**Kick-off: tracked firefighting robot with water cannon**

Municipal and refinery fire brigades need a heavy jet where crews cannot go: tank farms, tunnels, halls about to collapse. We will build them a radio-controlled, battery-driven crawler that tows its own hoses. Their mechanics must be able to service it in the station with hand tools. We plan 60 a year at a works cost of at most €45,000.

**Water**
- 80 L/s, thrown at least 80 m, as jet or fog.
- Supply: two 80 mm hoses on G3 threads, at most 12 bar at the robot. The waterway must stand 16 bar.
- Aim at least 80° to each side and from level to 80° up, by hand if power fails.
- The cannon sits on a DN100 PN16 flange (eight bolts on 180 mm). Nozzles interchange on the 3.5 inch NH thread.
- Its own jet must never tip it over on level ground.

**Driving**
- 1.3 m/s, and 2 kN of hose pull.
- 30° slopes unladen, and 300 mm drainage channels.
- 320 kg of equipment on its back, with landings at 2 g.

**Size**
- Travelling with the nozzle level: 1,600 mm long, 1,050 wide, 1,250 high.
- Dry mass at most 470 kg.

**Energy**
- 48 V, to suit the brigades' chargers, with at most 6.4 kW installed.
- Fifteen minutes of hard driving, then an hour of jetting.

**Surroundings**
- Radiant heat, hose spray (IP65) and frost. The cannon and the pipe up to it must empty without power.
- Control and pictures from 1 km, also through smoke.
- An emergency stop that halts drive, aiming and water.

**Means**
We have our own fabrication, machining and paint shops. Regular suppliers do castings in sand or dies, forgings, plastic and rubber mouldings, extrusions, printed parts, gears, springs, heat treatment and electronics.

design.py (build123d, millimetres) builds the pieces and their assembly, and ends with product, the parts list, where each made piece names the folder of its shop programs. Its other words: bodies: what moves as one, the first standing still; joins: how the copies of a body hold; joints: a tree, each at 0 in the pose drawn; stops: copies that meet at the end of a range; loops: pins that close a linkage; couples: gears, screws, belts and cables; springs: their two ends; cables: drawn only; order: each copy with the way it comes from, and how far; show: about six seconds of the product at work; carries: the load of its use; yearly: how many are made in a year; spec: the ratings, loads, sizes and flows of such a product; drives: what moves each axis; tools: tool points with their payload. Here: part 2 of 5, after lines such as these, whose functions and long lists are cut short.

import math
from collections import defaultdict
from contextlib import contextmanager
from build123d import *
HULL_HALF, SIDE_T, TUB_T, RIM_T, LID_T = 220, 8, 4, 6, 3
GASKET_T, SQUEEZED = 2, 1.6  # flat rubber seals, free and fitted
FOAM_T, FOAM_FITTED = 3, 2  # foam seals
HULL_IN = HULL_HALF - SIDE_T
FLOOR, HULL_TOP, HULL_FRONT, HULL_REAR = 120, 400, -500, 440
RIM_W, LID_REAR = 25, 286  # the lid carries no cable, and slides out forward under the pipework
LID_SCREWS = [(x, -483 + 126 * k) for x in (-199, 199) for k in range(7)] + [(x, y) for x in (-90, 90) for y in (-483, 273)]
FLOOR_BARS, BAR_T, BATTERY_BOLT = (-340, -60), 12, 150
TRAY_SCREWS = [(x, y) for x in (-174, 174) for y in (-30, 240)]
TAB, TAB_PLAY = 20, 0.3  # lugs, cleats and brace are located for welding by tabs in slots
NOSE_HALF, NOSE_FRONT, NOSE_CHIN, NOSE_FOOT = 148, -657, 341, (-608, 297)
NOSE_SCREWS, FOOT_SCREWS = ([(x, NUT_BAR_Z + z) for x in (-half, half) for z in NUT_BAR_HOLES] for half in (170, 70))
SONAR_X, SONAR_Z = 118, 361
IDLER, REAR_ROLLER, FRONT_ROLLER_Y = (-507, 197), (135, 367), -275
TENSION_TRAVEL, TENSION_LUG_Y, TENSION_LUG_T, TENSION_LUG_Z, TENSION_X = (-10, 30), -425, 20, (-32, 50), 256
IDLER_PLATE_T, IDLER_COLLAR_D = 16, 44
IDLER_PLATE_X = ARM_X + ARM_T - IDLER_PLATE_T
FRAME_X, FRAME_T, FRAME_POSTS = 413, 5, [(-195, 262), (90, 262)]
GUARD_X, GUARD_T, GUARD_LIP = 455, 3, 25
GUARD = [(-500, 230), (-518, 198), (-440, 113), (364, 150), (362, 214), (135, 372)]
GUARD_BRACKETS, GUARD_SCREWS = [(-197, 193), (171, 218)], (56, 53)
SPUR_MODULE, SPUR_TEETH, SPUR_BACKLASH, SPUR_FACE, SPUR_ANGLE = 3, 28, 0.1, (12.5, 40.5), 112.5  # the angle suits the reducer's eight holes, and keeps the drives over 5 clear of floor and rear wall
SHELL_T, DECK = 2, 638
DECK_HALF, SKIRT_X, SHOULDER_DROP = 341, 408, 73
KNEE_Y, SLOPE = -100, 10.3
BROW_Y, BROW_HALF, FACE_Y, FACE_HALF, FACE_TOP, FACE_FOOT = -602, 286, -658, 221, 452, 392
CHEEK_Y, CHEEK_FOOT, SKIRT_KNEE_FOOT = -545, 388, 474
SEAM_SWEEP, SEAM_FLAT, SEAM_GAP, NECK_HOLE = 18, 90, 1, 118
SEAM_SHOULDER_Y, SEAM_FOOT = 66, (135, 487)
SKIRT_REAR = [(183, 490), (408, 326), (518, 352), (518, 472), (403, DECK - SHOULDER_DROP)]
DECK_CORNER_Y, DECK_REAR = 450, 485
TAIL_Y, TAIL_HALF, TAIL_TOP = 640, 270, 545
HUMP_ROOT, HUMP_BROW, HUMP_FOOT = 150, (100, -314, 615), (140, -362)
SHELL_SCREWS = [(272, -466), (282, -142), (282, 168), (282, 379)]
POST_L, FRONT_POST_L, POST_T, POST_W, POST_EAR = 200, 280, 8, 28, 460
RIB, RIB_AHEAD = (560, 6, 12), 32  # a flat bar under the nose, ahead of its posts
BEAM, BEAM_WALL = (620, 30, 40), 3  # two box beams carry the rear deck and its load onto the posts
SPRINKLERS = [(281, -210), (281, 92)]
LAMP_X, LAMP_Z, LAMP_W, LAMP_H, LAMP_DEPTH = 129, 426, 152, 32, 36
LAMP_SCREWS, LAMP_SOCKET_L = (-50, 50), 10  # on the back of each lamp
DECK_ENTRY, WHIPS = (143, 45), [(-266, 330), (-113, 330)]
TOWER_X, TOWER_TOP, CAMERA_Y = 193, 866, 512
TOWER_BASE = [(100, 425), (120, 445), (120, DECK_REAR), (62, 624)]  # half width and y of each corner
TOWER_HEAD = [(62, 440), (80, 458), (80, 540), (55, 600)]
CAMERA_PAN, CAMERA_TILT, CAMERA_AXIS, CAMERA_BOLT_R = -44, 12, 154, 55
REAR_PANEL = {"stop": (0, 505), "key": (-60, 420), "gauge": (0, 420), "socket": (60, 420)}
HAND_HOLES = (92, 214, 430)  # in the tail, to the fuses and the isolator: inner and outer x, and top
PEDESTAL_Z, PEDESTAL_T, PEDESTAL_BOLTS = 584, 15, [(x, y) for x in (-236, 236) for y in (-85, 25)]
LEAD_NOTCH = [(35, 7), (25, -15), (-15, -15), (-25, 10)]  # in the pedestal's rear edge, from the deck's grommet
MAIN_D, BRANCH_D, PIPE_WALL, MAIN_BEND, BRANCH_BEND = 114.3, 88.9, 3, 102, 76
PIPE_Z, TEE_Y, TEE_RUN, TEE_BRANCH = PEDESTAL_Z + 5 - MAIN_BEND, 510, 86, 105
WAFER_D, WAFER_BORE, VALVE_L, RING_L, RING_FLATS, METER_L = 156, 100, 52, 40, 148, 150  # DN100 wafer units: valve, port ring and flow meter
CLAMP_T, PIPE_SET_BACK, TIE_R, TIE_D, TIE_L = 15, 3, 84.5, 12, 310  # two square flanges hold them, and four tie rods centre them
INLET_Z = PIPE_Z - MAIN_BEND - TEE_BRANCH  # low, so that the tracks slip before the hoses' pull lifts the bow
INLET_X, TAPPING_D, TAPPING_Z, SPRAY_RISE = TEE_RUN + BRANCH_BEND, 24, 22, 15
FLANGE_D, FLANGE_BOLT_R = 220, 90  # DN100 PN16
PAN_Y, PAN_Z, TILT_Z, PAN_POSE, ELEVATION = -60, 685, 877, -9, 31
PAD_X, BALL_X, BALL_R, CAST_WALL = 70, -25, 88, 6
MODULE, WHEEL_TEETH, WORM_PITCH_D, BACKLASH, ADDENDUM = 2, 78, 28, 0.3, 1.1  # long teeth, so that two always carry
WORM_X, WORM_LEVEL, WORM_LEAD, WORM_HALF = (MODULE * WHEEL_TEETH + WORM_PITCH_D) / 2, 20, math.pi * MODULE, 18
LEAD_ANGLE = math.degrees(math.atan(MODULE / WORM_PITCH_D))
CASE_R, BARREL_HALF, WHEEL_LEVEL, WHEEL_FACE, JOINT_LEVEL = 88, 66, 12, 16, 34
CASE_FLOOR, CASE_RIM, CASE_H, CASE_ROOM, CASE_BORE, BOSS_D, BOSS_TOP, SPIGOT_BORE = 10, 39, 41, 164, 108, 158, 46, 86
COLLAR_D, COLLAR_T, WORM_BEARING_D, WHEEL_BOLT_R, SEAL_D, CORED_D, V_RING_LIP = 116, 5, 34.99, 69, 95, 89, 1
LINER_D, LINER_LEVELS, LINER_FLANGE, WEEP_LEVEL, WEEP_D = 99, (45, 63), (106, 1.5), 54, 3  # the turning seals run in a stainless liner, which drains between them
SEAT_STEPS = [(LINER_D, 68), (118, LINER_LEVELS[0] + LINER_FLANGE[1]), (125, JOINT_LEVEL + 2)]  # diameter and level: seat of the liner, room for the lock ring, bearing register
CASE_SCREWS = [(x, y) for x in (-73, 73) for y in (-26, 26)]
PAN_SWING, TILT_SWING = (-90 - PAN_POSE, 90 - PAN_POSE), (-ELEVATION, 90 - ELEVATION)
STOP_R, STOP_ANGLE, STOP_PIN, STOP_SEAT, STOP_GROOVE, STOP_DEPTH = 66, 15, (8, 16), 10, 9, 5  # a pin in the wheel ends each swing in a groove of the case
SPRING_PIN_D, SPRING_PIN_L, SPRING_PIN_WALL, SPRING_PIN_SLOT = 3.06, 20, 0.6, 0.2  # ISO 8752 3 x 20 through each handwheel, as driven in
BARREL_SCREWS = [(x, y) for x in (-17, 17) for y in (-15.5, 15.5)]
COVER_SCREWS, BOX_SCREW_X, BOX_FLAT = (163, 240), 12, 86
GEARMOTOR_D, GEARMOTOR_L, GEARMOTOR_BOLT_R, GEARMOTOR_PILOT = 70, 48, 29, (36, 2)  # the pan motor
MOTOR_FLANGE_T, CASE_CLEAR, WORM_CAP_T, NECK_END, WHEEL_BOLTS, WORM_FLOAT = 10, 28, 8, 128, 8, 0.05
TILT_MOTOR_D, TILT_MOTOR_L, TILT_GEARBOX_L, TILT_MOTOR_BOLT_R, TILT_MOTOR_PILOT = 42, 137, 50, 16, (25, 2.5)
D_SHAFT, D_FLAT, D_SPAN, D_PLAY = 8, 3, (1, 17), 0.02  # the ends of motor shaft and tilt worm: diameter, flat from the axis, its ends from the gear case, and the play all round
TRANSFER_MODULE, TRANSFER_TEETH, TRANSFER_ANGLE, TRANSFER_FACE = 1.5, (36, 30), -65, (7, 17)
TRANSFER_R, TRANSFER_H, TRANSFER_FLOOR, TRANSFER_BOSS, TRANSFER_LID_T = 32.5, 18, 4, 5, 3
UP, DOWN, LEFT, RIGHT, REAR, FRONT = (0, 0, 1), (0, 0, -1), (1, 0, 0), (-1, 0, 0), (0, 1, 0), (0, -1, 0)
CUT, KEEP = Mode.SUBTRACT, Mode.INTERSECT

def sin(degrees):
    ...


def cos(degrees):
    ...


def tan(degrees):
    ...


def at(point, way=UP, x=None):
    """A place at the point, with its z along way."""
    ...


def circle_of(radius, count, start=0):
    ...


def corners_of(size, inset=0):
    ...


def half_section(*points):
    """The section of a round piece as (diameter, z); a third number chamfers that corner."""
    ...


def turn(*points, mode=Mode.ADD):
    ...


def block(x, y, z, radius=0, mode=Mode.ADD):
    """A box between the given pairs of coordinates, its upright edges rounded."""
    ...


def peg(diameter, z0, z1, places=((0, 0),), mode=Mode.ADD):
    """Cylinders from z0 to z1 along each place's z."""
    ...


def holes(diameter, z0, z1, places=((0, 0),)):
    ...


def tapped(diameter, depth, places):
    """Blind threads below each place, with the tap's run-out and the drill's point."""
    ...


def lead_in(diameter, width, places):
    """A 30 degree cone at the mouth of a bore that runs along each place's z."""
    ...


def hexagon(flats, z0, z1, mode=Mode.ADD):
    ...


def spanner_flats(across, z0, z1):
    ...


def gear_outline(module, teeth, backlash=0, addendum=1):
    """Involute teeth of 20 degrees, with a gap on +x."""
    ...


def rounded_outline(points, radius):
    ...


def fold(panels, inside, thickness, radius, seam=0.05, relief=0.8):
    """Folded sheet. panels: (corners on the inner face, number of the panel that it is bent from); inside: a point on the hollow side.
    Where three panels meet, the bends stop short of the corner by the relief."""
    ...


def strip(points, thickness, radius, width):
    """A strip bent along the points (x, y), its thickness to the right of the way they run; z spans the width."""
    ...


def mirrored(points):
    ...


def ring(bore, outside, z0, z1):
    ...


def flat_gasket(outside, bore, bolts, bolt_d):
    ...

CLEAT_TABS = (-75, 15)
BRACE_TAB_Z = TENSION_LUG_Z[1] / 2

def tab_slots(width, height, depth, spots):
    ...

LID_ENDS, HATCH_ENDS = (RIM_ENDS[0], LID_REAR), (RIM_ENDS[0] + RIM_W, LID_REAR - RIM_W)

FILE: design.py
def make_lid_gasket():
    """Soft closed-cell EPDM foam, ASTM D1056 2A1, which follows the lid between its screws."""
    with BuildPart() as gasket:
        block((4 - HULL_IN, HULL_IN - 4), LID_ENDS, (0, FOAM_T), 8)
        block((RIM_W - HULL_IN, HULL_IN - RIM_W), HATCH_ENDS, (0, FOAM_T), 10, CUT)
        holes(7, 0, FOAM_T, LID_SCREWS)
    return gasket.part


def make_hull_lid():
    with BuildPart() as lid:
        block((3 - HULL_IN, HULL_IN - 3), LID_ENDS, (0, LID_T), 8)
        holes(6.6, 0, LID_T, LID_SCREWS)
    return lid.part


def make_floor_bar():
    with BuildPart() as bar:
        block((-190, 190), (-18, 18), (0, BAR_T), 4)
        holes(8, 0, BAR_T, [(-BATTERY_BOLT, 0), (BATTERY_BOLT, 0)])
    return bar.part


def make_tray_lug():
    reach = HULL_IN - TRAY_SCREWS[-1][0]
    with BuildPart() as lug:
        block((-12, reach), (-15, 15), (0, SIDE_T))
        block((0, reach + SIDE_T - 2), (-TAB / 2, TAB / 2), (0, SIDE_T))
        holes(6, 0, SIDE_T)
    return lug.part


def make_tension_lug():
    """Its x points up, its y away from the hull."""
    with BuildPart() as lug:
        block(TENSION_LUG_Z, (HULL_HALF - TENSION_X, IDLER_PLATE_X - TENSION_X), (0, TENSION_LUG_T))
        block((BRACE_TAB_Z - TAB / 2, BRACE_TAB_Z + TAB / 2), (HULL_HALF - TENSION_X - 3.5, IDLER_PLATE_X - TENSION_X + 12), (0, TENSION_LUG_T))
        holes(12, 0, TENSION_LUG_T)
    return lug.part


def make_bow_brace():
    """Lies between the hull's sides in line with both tension lugs, and takes their moments."""
    with BuildPart() as brace:
        block((-HULL_IN, HULL_IN), (0, TENSION_LUG_Z[1]), (0, TENSION_LUG_T))
        block((-HULL_IN - 3.5, HULL_IN + 3.5), (BRACE_TAB_Z - TAB / 2, BRACE_TAB_Z + TAB / 2), (0, TENSION_LUG_T))
    return brace.part


def make_idler_plate():
    """Reaches forward from the tension lug; the idler's axle is clamped in its slot. The axle's place is the origin."""
    root, (ahead, back) = TENSION_LUG_Y + TENSION_LUG_T + 16 - IDLER[0], TENSION_TRAVEL
    with BuildPart() as plate:
        extrude(rounded_outline([(ahead - 28, -32), (root, TENSION_LUG_Z[0] - 4), (root, TENSION_LUG_Z[1] + 10), (ahead - 28, 32)], 5), IDLER_PLATE_T, dir=UP)
        with BuildSketch():
            with Locations(((ahead + back) / 2, 0)):
                SlotCenterToCenter(back - ahead, 25.3)
        extrude(amount=IDLER_PLATE_T, mode=CUT)
        tab_slots(TENSION_LUG_T, TAB, IDLER_PLATE_T, [(TENSION_LUG_Y + TENSION_LUG_T / 2 - IDLER[0], BRACE_TAB_Z)])
    return plate.part


def make_tow_lug():
    """Takes a 2 t shackle: at the stern for towing, at the bow for lashing and recovery. Drawn in (y, z) from the edge of the hull's side."""
    with BuildPart() as lug:
        with BuildSketch() as outline:
            Polygon((0, -40), (72, -24), (72, 24), (0, 40), align=None)
            fillet(outline.vertices().group_by(Axis.X)[-1], 24)
        extrude(amount=BAR_T)
        holes(22, 0, BAR_T, [(45, 0)])
    return lug.part


def make_pedestal_cleat():
    with BuildPart() as cleat:
        block((HULL_HALF, 252), (-103, 43), (0, BAR_T))
        for y in CLEAT_TABS:
            block((HULL_IN, HULL_HALF), (y - TAB / 2, y + TAB / 2), (0, BAR_T))
        holes(10, 0, BAR_T, PEDESTAL_BOLTS[2:])
    return cleat.part


def make_shell_post():
    """Its top face lies at y = 0 and reaches out along x from the hull's side."""
    with BuildPart() as post:
        strip([(0, -POST_L), (0, 0), (80, 0)], POST_T, 15, POST_W)
        holes(6, -POST_T, 0, [at((SHELL_SCREWS[1][0] - HULL_HALF, 0, 0), REAR)])
    return post.part


def make_front_post():
    with BuildPart() as post:
        strip([(0, -FRONT_POST_L), (0, 0), (70, 0)], POST_T, 15, POST_W)
        holes(6, -POST_T, 0, [at((SHELL_SCREWS[0][0] - HULL_HALF, 0, 0), REAR)])
    return post.part


def make_nose_box():
    """Front, chin and floor in one strip, drawn in (y, z)."""
    with BuildPart() as box:
        strip([(HULL_FRONT, NOSE_FOOT[1]), NOSE_FOOT, (NOSE_FRONT, NOSE_CHIN), (NOSE_FRONT, HULL_TOP)], 3, 4, 2 * NOSE_HALF - 6)
        holes(18.3, -3, 0, [at((NOSE_FRONT, SONAR_Z, x), RIGHT) for x in (-SONAR_X, SONAR_X)])
    return box.part


def make_nose_cheek_left():
    inner, wall = NOSE_HALF - 3, HULL_FRONT - 3
    with BuildPart() as cheek:
        side = [(inner, y, z) for y, z in ((wall, HULL_TOP), (NOSE_FRONT, HULL_TOP), (NOSE_FRONT, NOSE_CHIN), NOSE_FOOT, (wall, NOSE_FOOT[1]))]
        flange = [(x + 3, y, z) for x, y, z in side[:1] + side[-1:]] + [(185, wall, NOSE_FOOT[1]), (185, wall, HULL_TOP)]
        fold([([(x + 3, y, z) for x, y, z in side], None), (flange, 0)], (300, -600, 350), 3, 4, 0)
        holes(6.6, -3, 0, [at((x, wall, z), FRONT) for x, z in NOSE_SCREWS[2:]])
    return cheek.part


def make_nose_cheek_right():
    return mirror(make_nose_cheek_left(), Plane.YZ)


# ---- Guards

GUARD_BOLTS = [(y + dy, z + dz) for y, z in GUARD_BRACKETS for dy, dz in corners_of(GUARD_SCREWS)]


def make_guard_left():
    face = [(GUARD_X, y, z) for y, z in GUARD]
    lips = [([a, b, (GUARD_X - GUARD_LIP, *b[1:]), (GUARD_X - GUARD_LIP, *a[1:])], 0) for a, b in zip(face, face[1:] + face[:1])]
    with BuildPart() as guard:
        fold([(face, None), *lips], (0, 0, 220), GUARD_T, 3, 0.3)
        holes(6.6, 0, GUARD_T, [at((GUARD_X, y, z), LEFT) for y, z in GUARD_BOLTS])
    return guard.part


def make_guard_right():
    return mirror(make_guard_left(), Plane.YZ)


def make_track_frame_left():
    face = [(FRAME_X, y, z) for y, z in ((-245, 148), (220, 168), (220, 268), (60, 325), (-200, 325), (-245, 275))]
    with BuildPart() as frame:
        fold([(face, None), ([face[3], face[4], (FRAME_X - 40, *face[4][1:]), (FRAME_X - 40, *face[3][1:])], 0)], (0, 0, 220), FRAME_T, 5, 0)
        holes(11, 0, FRAME_T, [at((FRAME_X, y, z), LEFT) for y, z in FRAME_POSTS])
    return frame.part


def make_track_frame_right():
    return mirror(make_track_frame_left(), Plane.YZ)


def make_guard_bracket():
    """A channel whose web lies at y = 0"""
    depth = GUARD_X - FRAME_X - FRAME_T
    with BuildPart() as bracket:
        strip([(-47, -depth), (-47, 0), (47, 0), (47, -depth)], 6, 6, 72)
        holes(6, -6, 0, [at((x, 0, z), REAR) for x, z in corners_of(GUARD_SCREWS)])
    return bracket.part


# ---- Shell

def on_deck(x, y):
    """The point of the deck's inner face above (x, y)."""
    return (x, y, DECK - max(0, KNEE_Y - y) * tan(SLOPE))


def on_tail(y):
    return DECK - (y - DECK_REAR) * (DECK - TAIL_TOP) / (TAIL_Y - DECK_REAR)


def deck_place(x, y):
    return at(on_deck(x, y), (0, -sin(SLOPE), cos(SLOPE)) if y < KNEE_Y else UP, LEFT)


def pierce(a, b, plane):
    """Where the line through a and b meets the plane through three points."""
    a, b, (p, q, r) = Vector(a), Vector(b), map(Vector, plane)
    normal = (q - p).cross(r - p)
    return tuple(a + (b - a) * ((p - a).dot(normal) / (b - a).dot(normal)))


def both_sides(points):
    return [*points, *mirrored(points)[::-1]]


CABIN = (0, 0, 300)
SHOULDER_Z = DECK - SHOULDER_DROP
KNEE, SHOULDER_KNEE = (DECK_HALF, KNEE_Y, DECK), (SKIRT_X, KNEE_Y, SHOULDER_Z)
BROW = on_deck(BROW_HALF, BROW_Y)
FACE = [(FACE_HALF, FACE_Y, FACE_TOP), (FACE_HALF, FACE_Y, FACE_FOOT)]
CHEEK_X = FACE_HALF + (BROW_HALF - FACE_HALF) * (CHEEK_Y - FACE_Y) / (BROW_Y - FACE_Y)
CHEEK = pierce((CHEEK_X, CHEEK_Y, 0), (CHEEK_X, CHEEK_Y, 1), (KNEE, BROW, SHOULDER_KNEE))
SKIRT = [(SKIRT_X, y, z) for y, z in SKIRT_REAR]
DECK_CORNER = (DECK_HALF, DECK_CORNER_Y, DECK)
DECK_END = pierce((0, DECK_REAR, DECK), (1, DECK_REAR, DECK), (DECK_CORNER, SKIRT[3], SKIRT[4]))


def seam(shift):
    """The cross seam from the middle to the skirt's foot, moved along y."""
    sweep = PAN_Y + (DECK_HALF - SEAM_FLAT) * tan(SEAM_SWEEP)
    return [(x, y + shift, z) for x, y, z in ((SEAM_FLAT, PAN_Y, DECK), (DECK_HALF, sweep, DECK), (SKIRT_X, SEAM_SHOULDER_Y, SHOULDER_Z), (SKIRT_X, *SEAM_FOOT))]


def paired(spots):
    return [deck_place(side * x, y) for x, y in spots for side in (1, -1)]


def make_front_deck():
    """Slope, nose and face; two wings behind the knee reach the seam, and the hump fills the notch between them."""
    root, foot, cut = (HUMP_ROOT, KNEE_Y, DECK), on_deck(*HUMP_FOOT), seam(-SEAM_GAP / 2)
    slope = [foot, root, KNEE, BROW, *mirrored([BROW, KNEE, root, foot])]
    wing = [root, (HUMP_ROOT, cut[0][1] + (HUMP_ROOT - SEAM_FLAT) * tan(SEAM_SWEEP), DECK), cut[1], KNEE]
    with BuildPart() as deck:
        fold([(slope, None), (both_sides([BROW, FACE[0]]), 0), (both_sides(FACE), 1), (wing, 0), (mirrored(wing), 0)], CABIN, SHELL_T, 2)
        holes(6.6, -1, 3, paired(SHELL_SCREWS[:2]))
        holes(21.5, -1, 3, paired(SPRINKLERS[:1]))
        with BuildSketch(Plane.XZ.offset(-FACE_Y)):
            with Locations((-LAMP_X, LAMP_Z), (LAMP_X, LAMP_Z)):
                RectangleRounded(LAMP_W + 1, LAMP_H + 1, 4)
        extrude(amount=SHELL_T, mode=CUT)
    return deck.part


def make_hump():
    gap = 0.65  # in the valleys, for the weld
    root, foot, cut = (HUMP_ROOT - gap, KNEE_Y, DECK), on_deck(HUMP_FOOT[0] - gap, HUMP_FOOT[1] + gap), seam(-SEAM_GAP / 2)
    flat = both_sides([cut[0], (root[0], cut[0][1] + (HUMP_ROOT - SEAM_FLAT) * tan(SEAM_SWEEP), DECK), root])
    flank = [root, HUMP_BROW, foot]
    with BuildPart() as hump:
        fold([(both_sides([root, HUMP_BROW]), None), (flat, 0), (both_sides([HUMP_BROW, foot]), 0), (flank, 0), (mirrored(flank), 0)], CABIN, SHELL_T, 2)
        holes(NECK_HOLE, DECK - 10, DECK + 10, [(0, PAN_Y)])
    return hump.part


def make_front_side_left():
    """Shoulder, skirt and the corner of the nose."""
    foot, knee_foot = (*CHEEK[:2], CHEEK_FOOT), (SKIRT_X, KNEE_Y, SKIRT_KNEE_FOOT)
    with BuildPart() as side:
        fold([([CHEEK, SHOULDER_KNEE, knee_foot, foot], None), ([BROW, KNEE, SHOULDER_KNEE, CHEEK], 0), ([FACE[1], FACE[0], BROW, CHEEK, foot], 0)], CABIN, SHELL_T, 2)
    return side.part


def make_front_side_right():
    return mirror(make_front_side_left(), Plane.YZ)


def make_waist_left():
    """Shoulder and skirt between knee and seam."""
    cut = seam(-SEAM_GAP / 2)
    with BuildPart() as waist:
        fold([([KNEE, cut[1], cut[2], SHOULDER_KNEE], None), ([SHOULDER_KNEE, cut[2], cut[3], (SKIRT_X, KNEE_Y, SKIRT_KNEE_FOOT)], 0)], CABIN, SHELL_T, 2)
    return waist.part


def make_waist_right():
    return mirror(make_waist_left(), Plane.YZ)


def make_lamp_bar():
    """Spans the nose behind the lamps, from corner to corner"""
    half = FACE_HALF + (BROW_HALF - FACE_HALF) * (LAMP_DEPTH - 4) / (BROW_Y - FACE_Y) - 0.3
    with BuildPart() as bar:
        block((-half, half), (-15, 15), (0, 3))
        holes(6.6, 0, 3, [(x + dx, 0) for x in (-LAMP_X, LAMP_X) for dx in LAMP_SCREWS])
        holes(13, 0, 3, [(-LAMP_X, 0), (LAMP_X, 0)])  # each lamp's socket stands through the bar, so that no lead touches it
    return bar.part


def make_deck_rib():
    length, thickness, depth = RIB
    with BuildPart() as rib:
        block((-length / 2, length / 2), (-thickness / 2, thickness / 2), (-depth, 0))
    return rib.part


def make_deck_beam():
    length, width, depth = BEAM
    with BuildPart() as beam:
        with BuildSketch(Plane.YZ), Locations((0, -depth / 2)):
            RectangleRounded(width, depth, 2 * BEAM_WALL)
            RectangleRounded(width - 2 * BEAM_WALL, depth - 2 * BEAM_WALL, BEAM_WALL, mode=CUT)
        extrude(amount=length / 2, both=True)
        holes(7, -depth, 0, [(side * SHELL_SCREWS[2][0], 0) for side in (-1, 1)])
    return beam.part


def make_rear_deck():
    cut = seam(SEAM_GAP / 2)
    shoulder, skirt = [cut[1], DECK_CORNER, SKIRT[4], cut[2]], [cut[2], cut[3], *SKIRT]
    with BuildPart() as deck:
        fold([(both_sides([cut[0], cut[1], DECK_CORNER, DECK_END]), None), (shoulder, 0), (mirrored(shoulder), 0), (skirt, 1), (mirrored(skirt), 2),
              (corner := [DECK_CORNER, DECK_END, SKIRT[3], SKIRT[4]], 3), (mirrored(corner), 4)], CABIN, SHELL_T, 2)
        holes(NECK_HOLE, DECK - 1, DECK + 3, [(0, PAN_Y)])
        holes(6.6, -1, 3, paired(SHELL_SCREWS[2:]))
        holes(21.5, -1, 3, paired(SPRINKLERS[1:]))
        holes(30, -1, 3, [deck_place(*DECK_ENTRY)])
        block((TOWER_X - 52, TOWER_X + 52), (455, 520), (DECK - 1, DECK + 3), 10, CUT)  # way into the tower
        holes(12.3, -1, 3, [deck_place(*spot) for spot in WHIPS])
    return deck.part


def make_tail():
    """Rear slope, rear face and both corners"""
    top, foot = (TAIL_HALF, TAIL_Y, TAIL_TOP), (TAIL_HALF, TAIL_Y, SKIRT[2][2])
    under = pierce((SKIRT_X, 0, foot[2]), SKIRT[2], (top, foot, SKIRT[3]))
    corner, gusset = [top, SKIRT[3], under, foot], [DECK_END, SKIRT[3], top]
    with BuildPart() as tail:
        fold([(both_sides([top, foot]), None), (both_sides([DECK_END, top]), 0), (corner, 0), (mirrored(corner), 0), (gusset, 1), (mirrored(gusset), 1)], CABIN, SHELL_T, 2)
        with Locations(at((TOWER_X, DECK_REAR, DECK), (0, DECK - TAIL_TOP, TAIL_Y - DECK_REAR), LEFT)):
            block((-52, 52), (-30, 104), (-1, 3), 10, CUT)  # way into the tower
        face = lambda x, z: at((x, TAIL_Y, z), REAR)
        for side in (-1, 1):
            with Locations(at((0, TAIL_Y, 0), FRONT, LEFT)):
                block(sorted(side * x for x in HAND_HOLES[:2]), (300, HAND_HOLES[2]), (-3, 1), 20, CUT)
        holes(22.3, -1, 3, [face(*spot) for spot in REAR_PANEL.values()])
    return tail.part


def tower_edges():
    """Foot and head of each upright edge, from the front round the left side; the feet all lie level with the deck's top."""
    return [((*foot, DECK + SHELL_T), (*head, TOWER_TOP)) for foot, head in zip(TOWER_BASE, TOWER_HEAD)]


TOWER_SLANT = (TOWER_HEAD[3][0] - TOWER_HEAD[2][0]) / (TOWER_HEAD[3][1] - TOWER_HEAD[2][1])


def make_tower_front():
    (a, top_a), (b, top_b), (c, top_c), _ = tower_edges()
    bevel, flank = [a, b, top_b, top_a], [b, c, top_c, top_b]
    with BuildPart() as tower:
        fold([(both_sides([a, top_a]), None), (bevel, 0), (mirrored(bevel), 0), (flank, 1), (mirrored(flank), 2)], (0, CAMERA_Y, 700), SHELL_T, 2)
    return tower.part


def make_tower_back():
    *_, (c, top_c), (d, top_d) = tower_edges()
    d = (c[0] + (d[1] - c[1]) * TOWER_SLANT, *d[1:])
    lift = SHELL_T * math.hypot(1, (DECK - TAIL_TOP) / (TAIL_Y - DECK_REAR))
    slope = [(x, y, on_tail(y) + lift) for x, y in ((0, DECK_REAR), (1, DECK_REAR), (0, TAIL_Y))]
    flank = [pierce(c, top_c, slope), pierce(d, top_d, slope), top_d, top_c]
    with BuildPart() as tower:
        fold([(both_sides(flank[1:3]), None), (flank, 0), (mirrored(flank), 0)], (0, CAMERA_Y, 700), SHELL_T, 2)
    return tower.part


def make_tower_cap():
    with BuildPart() as cap:
        extrude(rounded_outline(both_sides(TOWER_HEAD), 2), 3, dir=UP)
        holes(40, 0, 3, [(0, CAMERA_Y)])
        holes(6.6, 0, 3, [(x, CAMERA_Y + y) for x, y in circle_of(CAMERA_BOLT_R, 4, 45)])
    return cap.part


# ---- Bought fittings of the shell

def make_lamp_housing():
    """Its lens looks along +z; two M6 threads and a sealed socket in the back."""
    with BuildPart() as lamp:
        block((-LAMP_W / 2, LAMP_W / 2), (-LAMP_H / 2, LAMP_H / 2), (0, LAMP_DEPTH), 4)
        block((5 - LAMP_W / 2, LAMP_W / 2 - 5), (4 - LAMP_H / 2, LAMP_H / 2 - 4), (LAMP_DEPTH - 10, LAMP_DEPTH), 8, CUT)
        holes(6, 0, 12, [(x, 0) for x in LAMP_SCREWS])
        peg(10, -LAMP_SOCKET_L, 0)
    return lamp.part


def make_lamp_reflector():
    with BuildPart() as reflector:
        block((5 - LAMP_W / 2, LAMP_W / 2 - 5), (4 - LAMP_H / 2, LAMP_H / 2 - 4), (LAMP_DEPTH - 10, LAMP_DEPTH - 1), 8)
        with Locations((0, 0, LAMP_DEPTH - 4)), GridLocations(22.5, 0, 6, 1):
            Cone(4, 10.5, 6, mode=CUT)
        with Locations((0, 0, LAMP_DEPTH - 7)), GridLocations(22.5, 0, 6, 1):
            Sphere(2.8)
    return reflector.part


def make_sonar():
    with BuildPart() as sonar:
        turn((0, -30), (18, -30), (18, 0), (24, 0), (23, 2.5), (16, 2.5), (16, 1.5), (0, 1.5))
    return sonar.part


def make_sprinkler():
    """Spray head with a G1/2 shank and a push-in port."""
    with BuildPart() as head:
        turn((8, -14), (20.96, -14), (20.96, 0), (17, 0), (17, 14), (19, 14), (19, 25, 1.5), (2.5, 25), (2.5, 20), (8, 20))
        hexagon(24, 0, 4)
        hexagon(21, 7, 13)
        holes(8, 0, 14)
        holes(1.5, 19, 25, circle_of(3, 6))
    return head.part


def make_whip():
    with BuildPart() as whip:
        turn((0, -12), (12, -12), (12, 0), (30, 0), (28, 10), (10, 26), (6, 44), (2.4, 46), (2.4, 212), (6, 214), (6, 228), (2.4, 230), (2.4, 274), (5, 275), (5, 286, 1), (0, 286))
    return whip.part


def make_deck_grommet():
    with BuildPart() as grommet:
        turn((22, -2.5), (31, -2.5), (33, 0), (30, 0), (30, SHELL_T), (38, SHELL_T), (36, SHELL_T + 3), (22, SHELL_T + 3))
    return grommet.part

def panel_device(head, height, depth, stem=None):
    """A device for a 22 mm panel hole; the panel's face is z = 0."""
    with BuildPart() as device:
        turn((0, -depth), (20, -depth), (20, -14), (22, -14), (22, 0), (29, 0), (29, 4), (stem or head, 4), (stem or head, height - 9), (head, height - 9), (head, height, 3), (0, height))
    return device.part


CAMERA_AERIAL = Rot(0, 0, 35) * Pos(80.5, 0, 14)


def make_camera_base():
    with BuildPart() as base:
        turn((0, 0), (150, 0), (150, 7), (147, 8), (146, 44), (148, 45), (148, 48), (140, 51), (139, 73), (60.2, 73), (60.2, 70), (80, 70), (80, 60), (0, 60))
        holes(6, 0, 12, circle_of(CAMERA_BOLT_R, 4, 45))
        holes(8, -9, 0, [CAMERA_AERIAL * at((0, 0, 6), LEFT)])
    return base.part


CAMERA_TRUNNION = at((0, 0, CAMERA_AXIS), LEFT)


def make_camera_yoke():
    with BuildPart() as yoke:
        turn((0, 60.1), (79.8, 60.1), (79.8, 69.9), (60, 69.9), (60, 74), (138, 74), (138, 86), (136, 87), (137, 88), (118, CAMERA_AXIS + 58), (0, CAMERA_AXIS + 58))
        fillet(yoke.faces().sort_by(Axis.Z)[-1].edges(), 46)
        holes(136, -30, 30, [CAMERA_TRUNNION])
        holes(20.1, -50, 50, [CAMERA_TRUNNION])
        for side in (-1, 1):  # screw pockets of the cheeks
            holes(5, 0, 12, [at((side * x, y, CAMERA_AXIS + z), (side, 0, 0)) for x, y, z in ((50, -32, 6), (50, 32, 6), (52, 0, 34), (53, -32, -32), (53, 32, -32))])
    return yoke.part


CAMERA_WINDOWS = [at((0, 0, 0), (0, -cos(rise), sin(rise)), LEFT) for rise in (0, 50)]


def make_camera_head():
    """Tilt axis along x at the origin; it looks along -y."""
    with BuildPart() as head:
        add(Solid.revolve(half_section((0, -29), (112, -29), (121, -22), (124, -10), (124, 10), (121, 22), (112, 29), (0, 29)), 360, Axis.Z).moved(at((0, 0, 0), LEFT, DOWN)))
        peg(56, 40, 65, CAMERA_WINDOWS[:1])
        peg(40, 40, 64, CAMERA_WINDOWS[1:])
        peg(20, -49.9, 49.9, [at((0, 0, 0), LEFT)])
        holes(50, 62, 70, CAMERA_WINDOWS[:1])
        holes(32, 57, 70, CAMERA_WINDOWS[1:])
        for angle in range(90, 130, 8):
            with Locations(Rot(-angle, 0, 0)):
                block((-20, 20), (-65, -59), (-1.5, 1.5), mode=CUT)
    return head.part


def make_camera_aerial():
    """Stub antenna on the side of the camera's base."""
    with BuildPart() as aerial:
        turn((0, 0), (9, 0), (9, 12), (12, 14), (12, 30), (7, 38), (0, 38))
        peg(8, 0, 9, [at((0, 0, 6), RIGHT)])
    return aerial.part


def disc(diameter, z0, z1):
    with BuildPart() as part:
        peg(diameter, z0, z1)
    return part.part


# ---- Pipework

def elbow(diameter, bend):
    """Short-radius butt-weld elbow from the origin along +z, turning toward +x."""
    with BuildPart() as part:
        with BuildSketch():
            Circle(diameter / 2)
            Circle(diameter / 2 - PIPE_WALL, mode=CUT)
        revolve(axis=Axis((bend, 0, 0), REAR), revolution_arc=90)
    return part.part


DRAIN_DROP = 80
DRAIN_PORT = at((0, 0, -DRAIN_DROP), DOWN)


def make_pipe_tee():
    """Bullhead tee: DN80 run along x, DN100 branch along +z, G1/2 drain socket opposite the branch."""
    with BuildPart() as tee:
        for wall, mode in ((0, Mode.ADD), (PIPE_WALL, CUT)):
            with BuildPart(mode=mode):
                Sphere(MAIN_D / 2 + 3 - wall)
                peg(MAIN_D - 2 * wall, 0, TEE_BRANCH)
                peg(BRANCH_D - 2 * wall, -TEE_RUN, TEE_RUN, [at((0, 0, 0), LEFT)])
                peg(14 if wall else 32, -DRAIN_DROP, 0)
        holes(20.96, -16, 0, [DRAIN_PORT])
    return tee.part


def make_drain_cock():
    with BuildPart() as cock:
        peg(20.96, -14, 0)
        hexagon(27, 0, 36)
        peg(12, 0, 22, [at((0, 0, 18), LEFT)])
        block((22, 27), (-22, 22), (12, 24))
        holes(10, -14, 36)
    return cock.part


MAIN_START = PAN_Y + MAIN_BEND
STACK_L = VALVE_L + RING_L + METER_L + 2 * SQUEEZED
MAIN_L = (TEE_Y - MAIN_BEND - MAIN_START - STACK_L) / 2 - PIPE_SET_BACK  # one length from each elbow into its flange
TIES = circle_of(TIE_R, 4, 45)


def make_main_pipe():
    with BuildPart() as pipe:
        peg(MAIN_D, 0, MAIN_L)
        holes(MAIN_D - 2 * PIPE_WALL, 0, MAIN_L)
        holes(TAPPING_D, 40, 60, [at((0, 0, TAPPING_Z), LEFT)])
    return pipe.part


def make_front_pipe():
    """A main pipe with a second hole, on the robot's left, for the pressure sensor's boss."""
    with BuildPart() as pipe:
        add(make_main_pipe())
        holes(TAPPING_D, 40, 60, [at((0, 0, TAPPING_Z), FRONT)])
    return pipe.part


def make_pipe_flange():
    """Slipped on and welded from both sides; square, since a round one finds no room above the hull's lid."""
    with BuildPart() as flange:
        block((-WAFER_D / 2, WAFER_D / 2), (-WAFER_D / 2, WAFER_D / 2), (0, CLAMP_T), 18)
        holes(MAIN_D + 0.4, 0, CLAMP_T)
        holes(TIE_D + 1, 0, CLAMP_T, TIES)
    return flange.part


def make_wafer_gasket():
    return ring(WAFER_BORE + 4, WAFER_D, 0, GASKET_T)


RING_PORTS = [at((-RING_FLATS / 2, 0, RING_L / 2), RIGHT, UP)]


def make_port_ring():
    """Keeps the open disc out of the meter; its G1/2 port, upstream of the valve, takes the relief valve."""
    with BuildPart() as part:
        turn((WAFER_BORE, 0), (WAFER_D, 0, 1), (WAFER_D, RING_L, 1), (WAFER_BORE, RING_L))
        spanner_flats(RING_FLATS, 0, RING_L)
        holes(20.96, -16, 0, RING_PORTS)
        holes(19.15, -30, 0, RING_PORTS)
    return part.part


METER_HEAD = WAFER_D / 2 + 28


def make_flow_meter():
    """Full bore, upstream of the valve; the pipe lies along z, and the potted head stands on +x."""
    with BuildPart() as meter:
        turn((WAFER_BORE, 0), (WAFER_D, 0, 1), (WAFER_D, METER_L, 1), (WAFER_BORE, METER_L))
        peg(64, WAFER_D / 2 - 10, METER_HEAD, [at((0, 0, METER_L / 2), LEFT)])
    return meter.part


def make_relief_valve():
    """Spring-loaded and drawn shut; it blows off through its side."""
    with BuildPart() as valve:
        peg(20.96, -14, 0)
        hexagon(32, 0, 10)
        turn((0, 10), (26, 10), (26, 50), (20, 54), (20, 66, 2), (0, 66))
        holes(12, -14, 8)
        holes(8, 4, 14, [at((0, 0, 22), REAR)])
    return valve.part


SOCKET_L = 21
DRIP_PORT = at((0, 16, SOCKET_L / 2), REAR, LEFT)


def make_drain_socket():
    """Welded under the pipe at the lowest point behind the main valve; its side port is Rp 1/4."""
    with BuildPart() as socket:
        turn((12, -PIPE_WALL), (TAPPING_D - 0.2, -PIPE_WALL), (TAPPING_D - 0.2, 0), (32, 0), (32, SOCKET_L, 1), (0, SOCKET_L), (0, SOCKET_L - 4), (12, SOCKET_L - 4))
        holes(13.16, -9, 1, [DRIP_PORT])
        holes(11.8, -16, 1, [DRIP_PORT])
    return socket.part


def make_drip_valve():
    """Water pressure shuts it, as drawn; under 0.3 bar its spring opens it, and the monitor runs empty without power."""
    with BuildPart() as valve:
        peg(13.16, -8, 1)
        hexagon(17, 1, 28)
        holes(8, -8, 10)
        holes(8, 16, 28)
    return valve.part


def make_main_valve_body():
    """The stem is z and the pipe lies along y; the actuator stands on the neck, and the liner seals on both faces."""
    along = [at((0, 0, 0), REAR)]
    with BuildPart() as body:
        peg(WAFER_D, -VALVE_L / 2, VALVE_L / 2, along)
        peg(36, 0, 84)
        block((-52, 52), (-74, 24), (84, 192), 12)
        holes(WAFER_BORE, -VALVE_L / 2, VALVE_L / 2, along)
        holes(14.04, -58, 120)
    return body.part


def make_main_valve_disc():
    with BuildPart() as disc:
        Sphere(49.98)
        block((-60, 60), (-5, 5), (-60, 60), mode=KEEP)
        peg(14, -57.9, 119.9)
    return disc.part


def make_pressure_sensor():
    with BuildPart() as sensor:
        peg(20.96, -14, 0)
        hexagon(32, 0, 10)
        peg(22, 10, 48)
    return sensor.part


def make_tapping_boss():
    with BuildPart() as boss:
        turn((14, -3), (TAPPING_D - 0.2, -3), (TAPPING_D - 0.2, 0), (32, 0), (32, 34, 1), (20.96, 34), (20.96, 18), (19.15, 18), (19.15, 12), (14, 12))  # G1/2
    return boss.part


def make_inlet_socket():
    bore = BRANCH_D - 2 * PIPE_WALL
    with BuildPart() as socket:
        turn((bore, 0), (BRANCH_D, 0), (BRANCH_D, 6), (100, 12), (100, 50, 1), (87.88, 50), (87.88, 28), (89, 28), (89, 23), (bore, 23))  # G3
    return socket.part


def make_hose_inlet():
    """DN80 claw coupling on a swivel, with a flap check valve; G3 male."""
    with BuildPart() as inlet:
        turn((74, -20), (87.88, -20, 1.5), (87.88, 0), (104, 0), (104, 24), (96, 25), (96, 32), (120, 36), (120, 56), (76, 56), (76, 20), (74, 20))
        with Locations((0, 0, 63)), PolarLocations(53, 2):
            Box(12, 30, 14)
    return inlet.part


FOOT_Z = INLET_Z + 24


def make_pipe_foot():
    """An angle on the hull's rear wall, drawn in (y, z); the tee's branch stands in its saddle, and slots take up the welding's errors."""
    with BuildPart() as foot:
        strip([(HULL_REAR + 32, FOOT_Z), (HULL_REAR, FOOT_Z), (HULL_REAR, HULL_TOP)], 5, 5, 164)
        holes(MAIN_D + 0.4, -1, 6, [at((TEE_Y, FOOT_Z, 0), REAR)])
        with BuildSketch(Plane.YZ.offset(HULL_REAR)), Locations(*[(z, x) for x, z in FOOT_SCREWS]):
            SlotCenterToCenter(5, 6.6)
        extrude(amount=5, mode=CUT)
    return foot.part


def make_pedestal():
    """The monitor's leads rise to the deck's grommet through a notch; both sides have one, so that it fits either way up."""
    notch = [(DECK_ENTRY[0] + dx, DECK_ENTRY[1] + dy) for dx, dy in LEAD_NOTCH]
    with BuildPart() as plate:
        extrude(rounded_outline(both_sides([(120, -175), (216, -165), (216, -108), (259, -108), (259, 48), *notch]), 6), PEDESTAL_T, dir=UP)
        holes(MAIN_D + 0.8, 0, PEDESTAL_T, [(0, PAN_Y)])
        holes(16, 0, PEDESTAL_T, [(x, PAN_Y + y) for x, y in circle_of(FLANGE_BOLT_R, 8)])
        holes(12, 0, PEDESTAL_T, PEDESTAL_BOLTS)  # with play, under large washers
        holes(15, 0, PEDESTAL_T, [(x, y) for x, y in LID_SCREWS if abs(y - PAN_Y) < 100])  # for the driver, to the lid's screws
    return plate.part


def make_flange_gasket():
    return flat_gasket(FLANGE_D, 110, circle_of(FLANGE_BOLT_R, 8), 18)


def make_spray_valve():
    """Solenoid valve with strainer: G1/2 male below, four push-in ports round it."""
    with BuildPart() as valve:
        peg(20.96, -14, 0)
        hexagon(32, 0, 26)
        peg(30, 26, 60)
        peg(12, -34, 34, [at((0, 0, 13), way) for way in ((1, 1, 0), (1, -1, 0))])
        holes(8, -34, 34, [at((0, 0, 13), way) for way in ((1, 1, 0), (1, -1, 0))])
        holes(13, -14, 20)
    return valve.part


# ---- Swivel of pan and tilt: the axis is z, the worm lies along y

BASE_H = PAN_Z - PEDESTAL_Z - PEDESTAL_T - SQUEEZED
WORM = at((WORM_X, 0, WORM_LEVEL), REAR, LEFT)
BARREL_ENDS = [WORM * Pos(0, 0, BARREL_HALF), WORM * Rot(0, 180, 0) * Pos(0, 0, BARREL_HALF)]
SEAL_LEVELS = (-7, 49, 57)  # the first stands still, and its bore is closed with jointing compound
DRAIN_LEVEL = sum(SEAL_LEVELS[1:]) / 2


def make_monitor_base():
    with BuildPart() as base:
        turn((100, 0), (FLANGE_D, 0, 1), (FLANGE_D, 18), (112, 18), (112, BASE_H - 12), (168, BASE_H - 12), (168, BASE_H, 1), (SEAL_D + 2, BASE_H), (SEAL_D, BASE_H - 2.5), (SEAL_D, BASE_H - 14), (SPIGOT_BORE, BASE_H - 14), (SPIGOT_BORE, 30))
        holes(18, 0, 18, circle_of(FLANGE_BOLT_R, 8))
        holes(9, BASE_H - 12, BASE_H, CASE_SCREWS)
        holes(14, 0, 18, CASE_SCREWS)  # the screws go in through these
    return base.part


def make_swivel_spigot():
    """Pressed into the gear case, its collar caught under it. Seat for a bearing 100 x 125 x 13, M98 x 1.5 for the lock ring, three O-ring grooves."""
    land = SEAL_D - 0.2
    groove = lambda z: [(land, z - 2), (90, z - 2), (90, z + 2), (land, z + 2)]
    with BuildPart() as spigot:
        turn((SPIGOT_BORE, -13, 1), (land, -13, 1), *groove(SEAL_LEVELS[0]), (land, 0), (COLLAR_D, 0), (COLLAR_D, COLLAR_T), (CASE_BORE + 0.09, COLLAR_T), (CASE_BORE + 0.09, CASE_FLOOR), (CASE_BORE - 1, CASE_FLOOR + 2), (CASE_BORE - 1, 23), (100.01, 23), (100.01, 35.5, 0.5), (95.6, 35.5), (95.6, 38.5),
             (98, 38.5), (98, 44, 1), (land, 44), *groove(SEAL_LEVELS[1]), *groove(SEAL_LEVELS[2]), (land, 63, 1), (SPIGOT_BORE, 63, 1))
    return spigot.part


def make_seal_liner():
    """Bonded into its casting. What passes the upper seal leaves by the holes and the groove outside them, and never reaches the bearing."""
    (low, high), (flange, thick), outside = LINER_LEVELS, LINER_FLANGE, LINER_D - 0.06
    with BuildPart() as liner:
        turn((SEAL_D + 2, low), (flange, low), (flange, low + thick), (outside, low + thick), (outside, WEEP_LEVEL - 2.5), (outside - 1, WEEP_LEVEL - 2.5), (outside - 1, WEEP_LEVEL + 1.5),
             (outside, WEEP_LEVEL + 1.5), (outside, high, 0.5), (SEAL_D, high), (SEAL_D, low + 2))
        holes(2, -LINER_D, LINER_D, [at((0, 0, DRAIN_LEVEL), LEFT)])
    return liner.part


def make_lock_ring():
    with BuildPart() as lock:
        turn((98, 0), (109, 0), (113, 2), (113, 8, 0.5), (98, 8))
        holes(3, 4, 9, circle_of(53, 4))
    return lock.part


CASE_NIPPLE = at((CASE_R * cos(135), CASE_R * sin(135), 33), (cos(135), sin(135), 0))
# The tilt wheel goes in half a turn round from the pan wheel, and its pin runs in the shorter groove
STOP_ARCS = [[STOP_ANGLE + half_turn + end + way * math.degrees((STOP_GROOVE - STOP_PIN[0]) / 2 / STOP_R) for end, way in zip(swing, (1, -1))] for half_turn, swing in ((0, PAN_SWING), (180, TILT_SWING))]


def make_gear_case():
    """Packed with grease: a V-ring closes it above, and the base or pad that it is screwed to closes its floor."""
    with BuildPart() as case:
        with BuildSketch() as outline:
            Circle(CASE_R)
            with Locations((0, -CASE_R)):
                Rectangle(60, 2 * (CASE_R - BOX_FLAT), mode=CUT)
            with Locations((WORM_X - 12, 0)):
                RectangleRounded(70, 2 * BARREL_HALF, 3)
            fillet([v for v in outline.vertices() if abs(abs(v.Y) - BARREL_HALF) < 0.01 and v.X < 70], 11)
        extrude(amount=CASE_H)
        holes(CASE_ROOM, CASE_FLOOR, CASE_H)
        holes(2 * CASE_R + 1, CASE_RIM, CASE_H)  # the V-ring runs here
        holes(CASE_BORE, 0, CASE_FLOOR)
        holes(COLLAR_D + 0.4, 0, COLLAR_T)
        holes(8, 0, CASE_FLOOR, CASE_SCREWS)
        holes(10.5, 0, CASE_FLOOR, circle_of(WHEEL_BOLT_R, WHEEL_BOLTS))  # the wheel's screws go in through these
        with BuildSketch(Plane.XY.offset(CASE_FLOOR)):
            for start, end in STOP_ARCS:
                SlotArc(Edge.make_circle(STOP_R, start_angle=start, end_angle=end), STOP_GROOVE)
        extrude(amount=STOP_DEPTH, dir=DOWN, mode=CUT)
        holes(WORM_BEARING_D, -BARREL_HALF, BARREL_HALF, [WORM])  # seats of two 6202, which cap and motor flange hold against the worm's shoulders
        lead_in(WORM_BEARING_D, 0.5, [end * Rot(180, 0, 0) for end in BARREL_ENDS])
        holes(6, -7, 1, [CASE_NIPPLE])
        tapped(4, 13, [end * Pos(p) for end in BARREL_ENDS for p in BARREL_SCREWS])
        tapped(5, 8.5, [at((CASE_R * cos(a), CASE_R * sin(a), 5), (cos(a), sin(a), 0)) for a in COVER_SCREWS] + [at((x, -BOX_FLAT, 5), FRONT) for x in (-BOX_SCREW_X, BOX_SCREW_X)])
    return case.part


def make_worm_wheel():
    # Helical teeth where a worm wheel's are throated, since the hob feeds only along the axis
    # With a contact ratio of 2.08 two teeth always carry: 760 MPa at full flow and 900 at the drives' current limit; as crossed helical gears, bronze on a hardened worm takes 1,000
    twist = math.degrees(WHEEL_FACE / 2 * tan(LEAD_ANGLE) / (MODULE * WHEEL_TEETH / 2))
    with BuildPart() as wheel:
        add(Solid.make_loft([gear_outline(MODULE, WHEEL_TEETH, addendum=ADDENDUM).moved(Pos(0, 0, WORM_LEVEL + s * WHEEL_FACE / 2) * Rot(0, 0, s * twist)) for s in (-1, 1)], ruled=True))
        peg(149, WHEEL_LEVEL + WHEEL_FACE, JOINT_LEVEL)
        turn((0, WHEEL_LEVEL), (118, WHEEL_LEVEL), (118, 23), (125, 23), (125, JOINT_LEVEL), (0, JOINT_LEVEL), mode=CUT)
        holes(5.5, WHEEL_LEVEL, JOINT_LEVEL, circle_of(WHEEL_BOLT_R, WHEEL_BOLTS))
        holes(9.5, WHEEL_LEVEL, WHEEL_LEVEL + 5.5, circle_of(WHEEL_BOLT_R, WHEEL_BOLTS))
        holes(STOP_PIN[0], WHEEL_LEVEL, WHEEL_LEVEL + STOP_SEAT, circle_of(STOP_R, 1, STOP_ANGLE))
    return wheel.part


def make_stop_pin():
    d, length = STOP_PIN[0] + 0.015, STOP_PIN[1]  # m6
    with BuildPart() as pin:
        turn((0, 0), (d, 0, 0.5), (d, length, 0.5), (0, length))
    return pin.part


def make_v_ring():
    """Drawn as stretched from 144 onto the casting's boss, whose shoulder backs it; the gear case bends its lip back."""
    bore, back = BOSS_D - 0.1, BOSS_TOP - CASE_RIM
    with BuildPart() as seal:
        turn((bore, 2), (BOSS_D + 3, 2), (BOSS_D + 9, -V_RING_LIP), (BOSS_D + 13, -V_RING_LIP), (BOSS_D + 7, 3), (BOSS_D + 13, 3.4), (BOSS_D + 11, back), (bore, back))
    return seal.part


WORM_ROOT, WORM_TIP = WORM_PITCH_D - 2.5 * MODULE, WORM_PITCH_D + 2 * ADDENDUM * MODULE
WORM_GAP = WORM_LEAD / 2 + BACKLASH - 2.5 * MODULE * tan(20)  # width of the groove at its root
WORM_SEAT_D, WORM_SHOULDER = 15.01, BARREL_HALF - 11 - WORM_FLOAT  # 15 k6
MOTOR_END = BARREL_HALF + MOTOR_FLANGE_T + GEARMOTOR_L
PAN_WORM_ENDS, TILT_WORM_ENDS = (1 - BARREL_HALF, MOTOR_END + 24), (-BARREL_HALF - 36, BARREL_HALF + D_SPAN[1])


def worm(ends, pin, drive_d):
    """Single start, right-handed, hardened, on two 6202 bearings; a flat takes the motor's drive and a cross pin the handwheel's."""
    tail = [(0, ends[0]), (12, ends[0], 0.5), (12, -BARREL_HALF + 1), (WORM_SEAT_D, -BARREL_HALF + 1, 0.5)] if ends[0] < -BARREL_HALF else [(0, ends[0]), (WORM_SEAT_D, ends[0], 0.5)]
    rise = (WORM_TIP + 1 - WORM_ROOT) / 2
    groove = Face(Wire.make_polygon([(WORM_ROOT / 2 + r, 0, s * (WORM_GAP / 2 + r * tan(20))) for r, s in ((0, -1), (rise, -1), (rise, 1), (0, 1))]))
    one_turn = Solid.sweep(groove, Wire([Edge.make_helix(WORM_LEAD, WORM_LEAD, WORM_PITCH_D / 2)]), is_frenet=True)
    with BuildPart() as shaft:
        turn(*tail, (WORM_SEAT_D, -WORM_SHOULDER), (20, -WORM_SHOULDER), (20, -WORM_HALF), (WORM_TIP, -WORM_HALF), (WORM_TIP, WORM_HALF), (20, WORM_HALF),
             (20, WORM_SHOULDER), (WORM_SEAT_D, WORM_SHOULDER), (WORM_SEAT_D, BARREL_HALF - 1, 0.5), (drive_d, BARREL_HALF - 1), (drive_d, ends[1], 0.5), (0, ends[1]))
        for k in range(-4, 4):
            add(one_turn.moved(Pos(0, 0, k * WORM_LEAD)), mode=CUT)
        block((drive_d / 2 - 1, 7), (-7, 7), (BARREL_HALF + D_SPAN[0], ends[1]), mode=CUT)
        holes(3, -7, 7, [at((0, 0, pin), REAR)])
    return shaft.part


def make_pan_worm():
    return worm(PAN_WORM_ENDS, PAN_WORM_ENDS[1] - 17, 12)


def make_tilt_worm():
    return worm(TILT_WORM_ENDS, TILT_WORM_ENDS[0] + 17, D_SHAFT - 0.02)


def make_worm_cap():
    """Holds a shaft seal 12 x 24 x 7, or an end cover of that size."""
    with BuildPart() as cap:
        block((-22, 22), (-20, 20), (0, WORM_CAP_T), 4)
        holes(24, 0, WORM_CAP_T)
        holes(4.5, 0, WORM_CAP_T, BARREL_SCREWS)
    return cap.part


def make_end_cover():
    with BuildPart() as cover:
        turn((20, 0), (24.1, 0), (24.1, 7), (0, 7), (0, 5), (20, 5))
    return cover.part


GEARMOTOR_HOLES = circle_of(GEARMOTOR_BOLT_R, 4, -90)
GEARMOTOR_SCREWS = GEARMOTOR_HOLES[:3]  # the gear case covers the fourth hole


def make_motor_flange():
    with BuildPart() as flange:
        turn((0, 0), (GEARMOTOR_D - 4, 0), (GEARMOTOR_D + 2, MOTOR_FLANGE_T - 1), (GEARMOTOR_D + 2, MOTOR_FLANGE_T), (0, MOTOR_FLANGE_T))  # the cone lets the waterway swing by
        block((-45, -CASE_CLEAR), (-35, 35), (0, MOTOR_FLANGE_T), mode=CUT)  # clears the gear case
        holes(24, 0, MOTOR_FLANGE_T)
        holes(GEARMOTOR_PILOT[0] + 0.1, MOTOR_FLANGE_T - GEARMOTOR_PILOT[1] - 0.5, MOTOR_FLANGE_T)
        holes(4.5, 0, MOTOR_FLANGE_T, BARREL_SCREWS + GEARMOTOR_SCREWS)
        holes(8, TRANSFER_FLOOR, MOTOR_FLANGE_T, BARREL_SCREWS)
    return flange.part


def make_gearmotor_case():
    """Flat outrunner, planetary stage, encoder and driver in one drum; its face has a pilot and four threads."""
    pilot, high = GEARMOTOR_PILOT
    with BuildPart() as case:
        turn((20.2, -high), (pilot, -high, 0.5), (pilot, 0), (GEARMOTOR_D, 0, 1), (GEARMOTOR_D, GEARMOTOR_L, 3), (20.2, GEARMOTOR_L), (20.2, 30), (35.2, 30), (35.2, 24), (20.2, 24))
        holes(4, 0, 9, GEARMOTOR_HOLES)
    return case.part


def make_gearmotor_output():
    with BuildPart() as output:
        turn((12.04, 0), (20, 0), (20, 24.1), (35, 24.1), (35, 29.9), (20, 29.9), (20, GEARMOTOR_L), (12.04, GEARMOTOR_L))
        block((5.03, 7), (-4, 4), (0, GEARMOTOR_L))
    return output.part


# The transfer case is drawn on the gear case's end, the worm at its origin
TRANSFER_CENTRES = TRANSFER_MODULE * sum(TRANSFER_TEETH) / 2
TRANSFER_LINE = Rot(0, 0, TRANSFER_ANGLE)
TILT_MOTOR = TRANSFER_LINE * Pos(TRANSFER_CENTRES, 0, -TRANSFER_BOSS)
TILT_MOTOR_HOLES = circle_of(TILT_MOTOR_BOLT_R, 4, 45)
TILT_MOTOR_GLAND = at((0, 0, 10 - TILT_MOTOR_L), (cos(-TRANSFER_ANGLE), sin(-TRANSFER_ANGLE), 0), UP)
TRANSFER_ROOMS = [(TRANSFER_MODULE * (teeth + 2) + 2, TRANSFER_LINE * Pos(x, 0)) for teeth, x in zip(TRANSFER_TEETH, (0, TRANSFER_CENTRES))]
TRANSFER_SCREWS = [TRANSFER_LINE * Pos(27, y) for y in (-24, 24)]


def transfer_outline():
    with BuildSketch() as outline, Locations(TRANSFER_LINE * Pos(TRANSFER_CENTRES / 2, 0)):
        SlotCenterToCenter(TRANSFER_CENTRES, 2 * TRANSFER_R)
    return outline.sketch


def make_transfer_case():
    """Holds the spur pair in grease, and the worm's bearing in its seat; lid and faces are closed with flange sealant."""
    with BuildPart() as case:
        extrude(transfer_outline(), TRANSFER_H)
        peg(TILT_MOTOR_D + 2, 0, TRANSFER_BOSS, [TILT_MOTOR])
        block((-45, -CASE_CLEAR), (-35, 35), (0, 1), mode=CUT)  # clears the gear case
        for diameter, place in TRANSFER_ROOMS:
            holes(diameter, TRANSFER_FLOOR, TRANSFER_H, [place])
        holes(24, 0, TRANSFER_FLOOR)
        holes(TILT_MOTOR_PILOT[0] + 0.1, 0, TRANSFER_H, [TILT_MOTOR])
        holes(4.5, 0, TRANSFER_H, BARREL_SCREWS)
        holes(4.5, 0, TRANSFER_H, [TILT_MOTOR * Pos(p) for p in TILT_MOTOR_HOLES])
        tapped(4, 8, [place * Pos(0, 0, TRANSFER_H) for place in TRANSFER_SCREWS])
    return case.part


def make_transfer_lid():
    with BuildPart() as lid:
        extrude(transfer_outline(), TRANSFER_LID_T)
        holes(4.5, 0, TRANSFER_LID_T, TRANSFER_SCREWS)
    return lid.part


def transfer_gear(teeth):
    """Its D bore takes the torque; it floats 0.2 each way between the end of the flat and the lid."""
    with BuildPart() as gear:
        extrude(Face(gear_outline(TRANSFER_MODULE, teeth, SPUR_BACKLASH)).moved(Pos(0, 0, TRANSFER_FACE[0])), TRANSFER_FACE[1] - TRANSFER_FACE[0], dir=UP)
        peg(14, D_SPAN[0] + 0.2, TRANSFER_H - 0.2)
        with BuildSketch():
            Circle(D_SHAFT / 2 + D_PLAY)
            with Locations((D_FLAT + D_PLAY, 0)):
                Rectangle(D_SHAFT, D_SHAFT, align=(Align.MIN, Align.CENTER), mode=CUT)
        extrude(amount=TRANSFER_H, mode=CUT)
    return gear.part


def make_transfer_gear():
    return transfer_gear(TRANSFER_TEETH[0])


def make_transfer_pinion():
    return transfer_gear(TRANSFER_TEETH[1])


def make_tilt_motor_case():
    """Planetary gearbox, motor, and the sealed cap over its encoder, in which the leads are joined; its face is at z = 0."""
    d, (pilot, high) = TILT_MOTOR_D, TILT_MOTOR_PILOT
    with BuildPart() as case:
        turn((D_SHAFT + 0.2, high), (pilot, high), (pilot, 0), (d, 0, 0.4), (d, -TILT_GEARBOX_L, 0.4), (d - 1, -TILT_GEARBOX_L), (d - 1, 20 - TILT_MOTOR_L), (d, 20 - TILT_MOTOR_L), (d, -TILT_MOTOR_L, 2),
             (0, -TILT_MOTOR_L), (0, -8), (D_SHAFT + 0.2, -8))
        peg(16, -d / 2 - 6, d / 2 + 6, [TILT_MOTOR_GLAND])  # glands of the cord, and of the lead that goes on to the nozzle
        holes(4, -8, 0, TILT_MOTOR_HOLES)
    return case.part


def make_tilt_motor_shaft():
    with BuildPart() as shaft:
        turn((0, -8), (D_SHAFT, -8), (D_SHAFT, TRANSFER_BOSS + D_SPAN[1], 0.4), (0, TRANSFER_BOSS + D_SPAN[1]))
        block((D_FLAT, D_SHAFT), (-D_SHAFT, D_SHAFT), [TRANSFER_BOSS + z for z in D_SPAN], mode=CUT)
    return shaft.part


def make_handwheel():
    """The cross pin lies at z = 0."""
    with BuildPart() as wheel:
        with BuildSketch(Plane.XY.offset(5)) as rim:
            Circle(50)
            with PolarLocations(64, 10):
                Circle(18, mode=CUT)
            fillet(rim.vertices(), 5)
        extrude(amount=16)
        fillet(wheel.faces().sort_by(Axis.Z)[-1].edges(), 2.5)
        holes(76, 5, 15)
        peg(22, -5, 15)
        holes(12.3, -5, 17.3)
        holes(3.3, -12, 12, [at((0, 0, 0), REAR)])
    return wheel.part


def make_handwheel_pin():
    """Slotted, and 3.4 across when free, so that it grips the worm's hole."""
    bore = SPRING_PIN_D - 2 * SPRING_PIN_WALL
    with BuildPart() as pin:
        turn((bore, 0), (SPRING_PIN_D, 0, 0.4), (SPRING_PIN_D, SPRING_PIN_L, 0.4), (bore, SPRING_PIN_L))
        block((0, SPRING_PIN_D), (-SPRING_PIN_SLOT / 2, SPRING_PIN_SLOT / 2), (0, SPRING_PIN_L), mode=CUT)
    return pin.part


# ---- Waterway castings

def swivel_seat(phase, weep):
    """The bores that take a swivel, the weep hole, and the threads of the worm wheel."""
    for diameter, level in SEAT_STEPS:
        holes(diameter, JOINT_LEVEL, level)
    lead_in(LINER_D, 0.5, [(0, 0, SEAT_STEPS[1][1])])
    lead_in(SEAT_STEPS[2][0], 0.3, [(0, 0, JOINT_LEVEL)])
    holes(WEEP_D, 0, BALL_R, [at((0, 0, WEEP_LEVEL), weep)])
    tapped(5, 10, [at((x, y, JOINT_LEVEL), DOWN) for x, y in circle_of(WHEEL_BOLT_R, WHEEL_BOLTS, phase)])


RISE = TILT_Z - PAN_Z
TILT_CASE = at((PAD_X, 0, RISE), RIGHT, REAR)
# The duct fills the cover with 4,950 to 5,900 mm2, and the monitor loses about 3.2 bar at 80 L/s; a vane along the middle leads the water and ties the flat walls
DUCT_HALF, DUCT_FLOOR, DUCT_ROOF, DUCT_OUT, DUCT_BEND, DRAFT, VANE_T = 80, 49, 102, 129, 62, 1.5, 5
PAN_NECK, TILT_LAND = 126, 14  # the tilt spigot's seal bore runs this far, all round
GAUGE_PORT = at((0, -69, 73), FRONT)
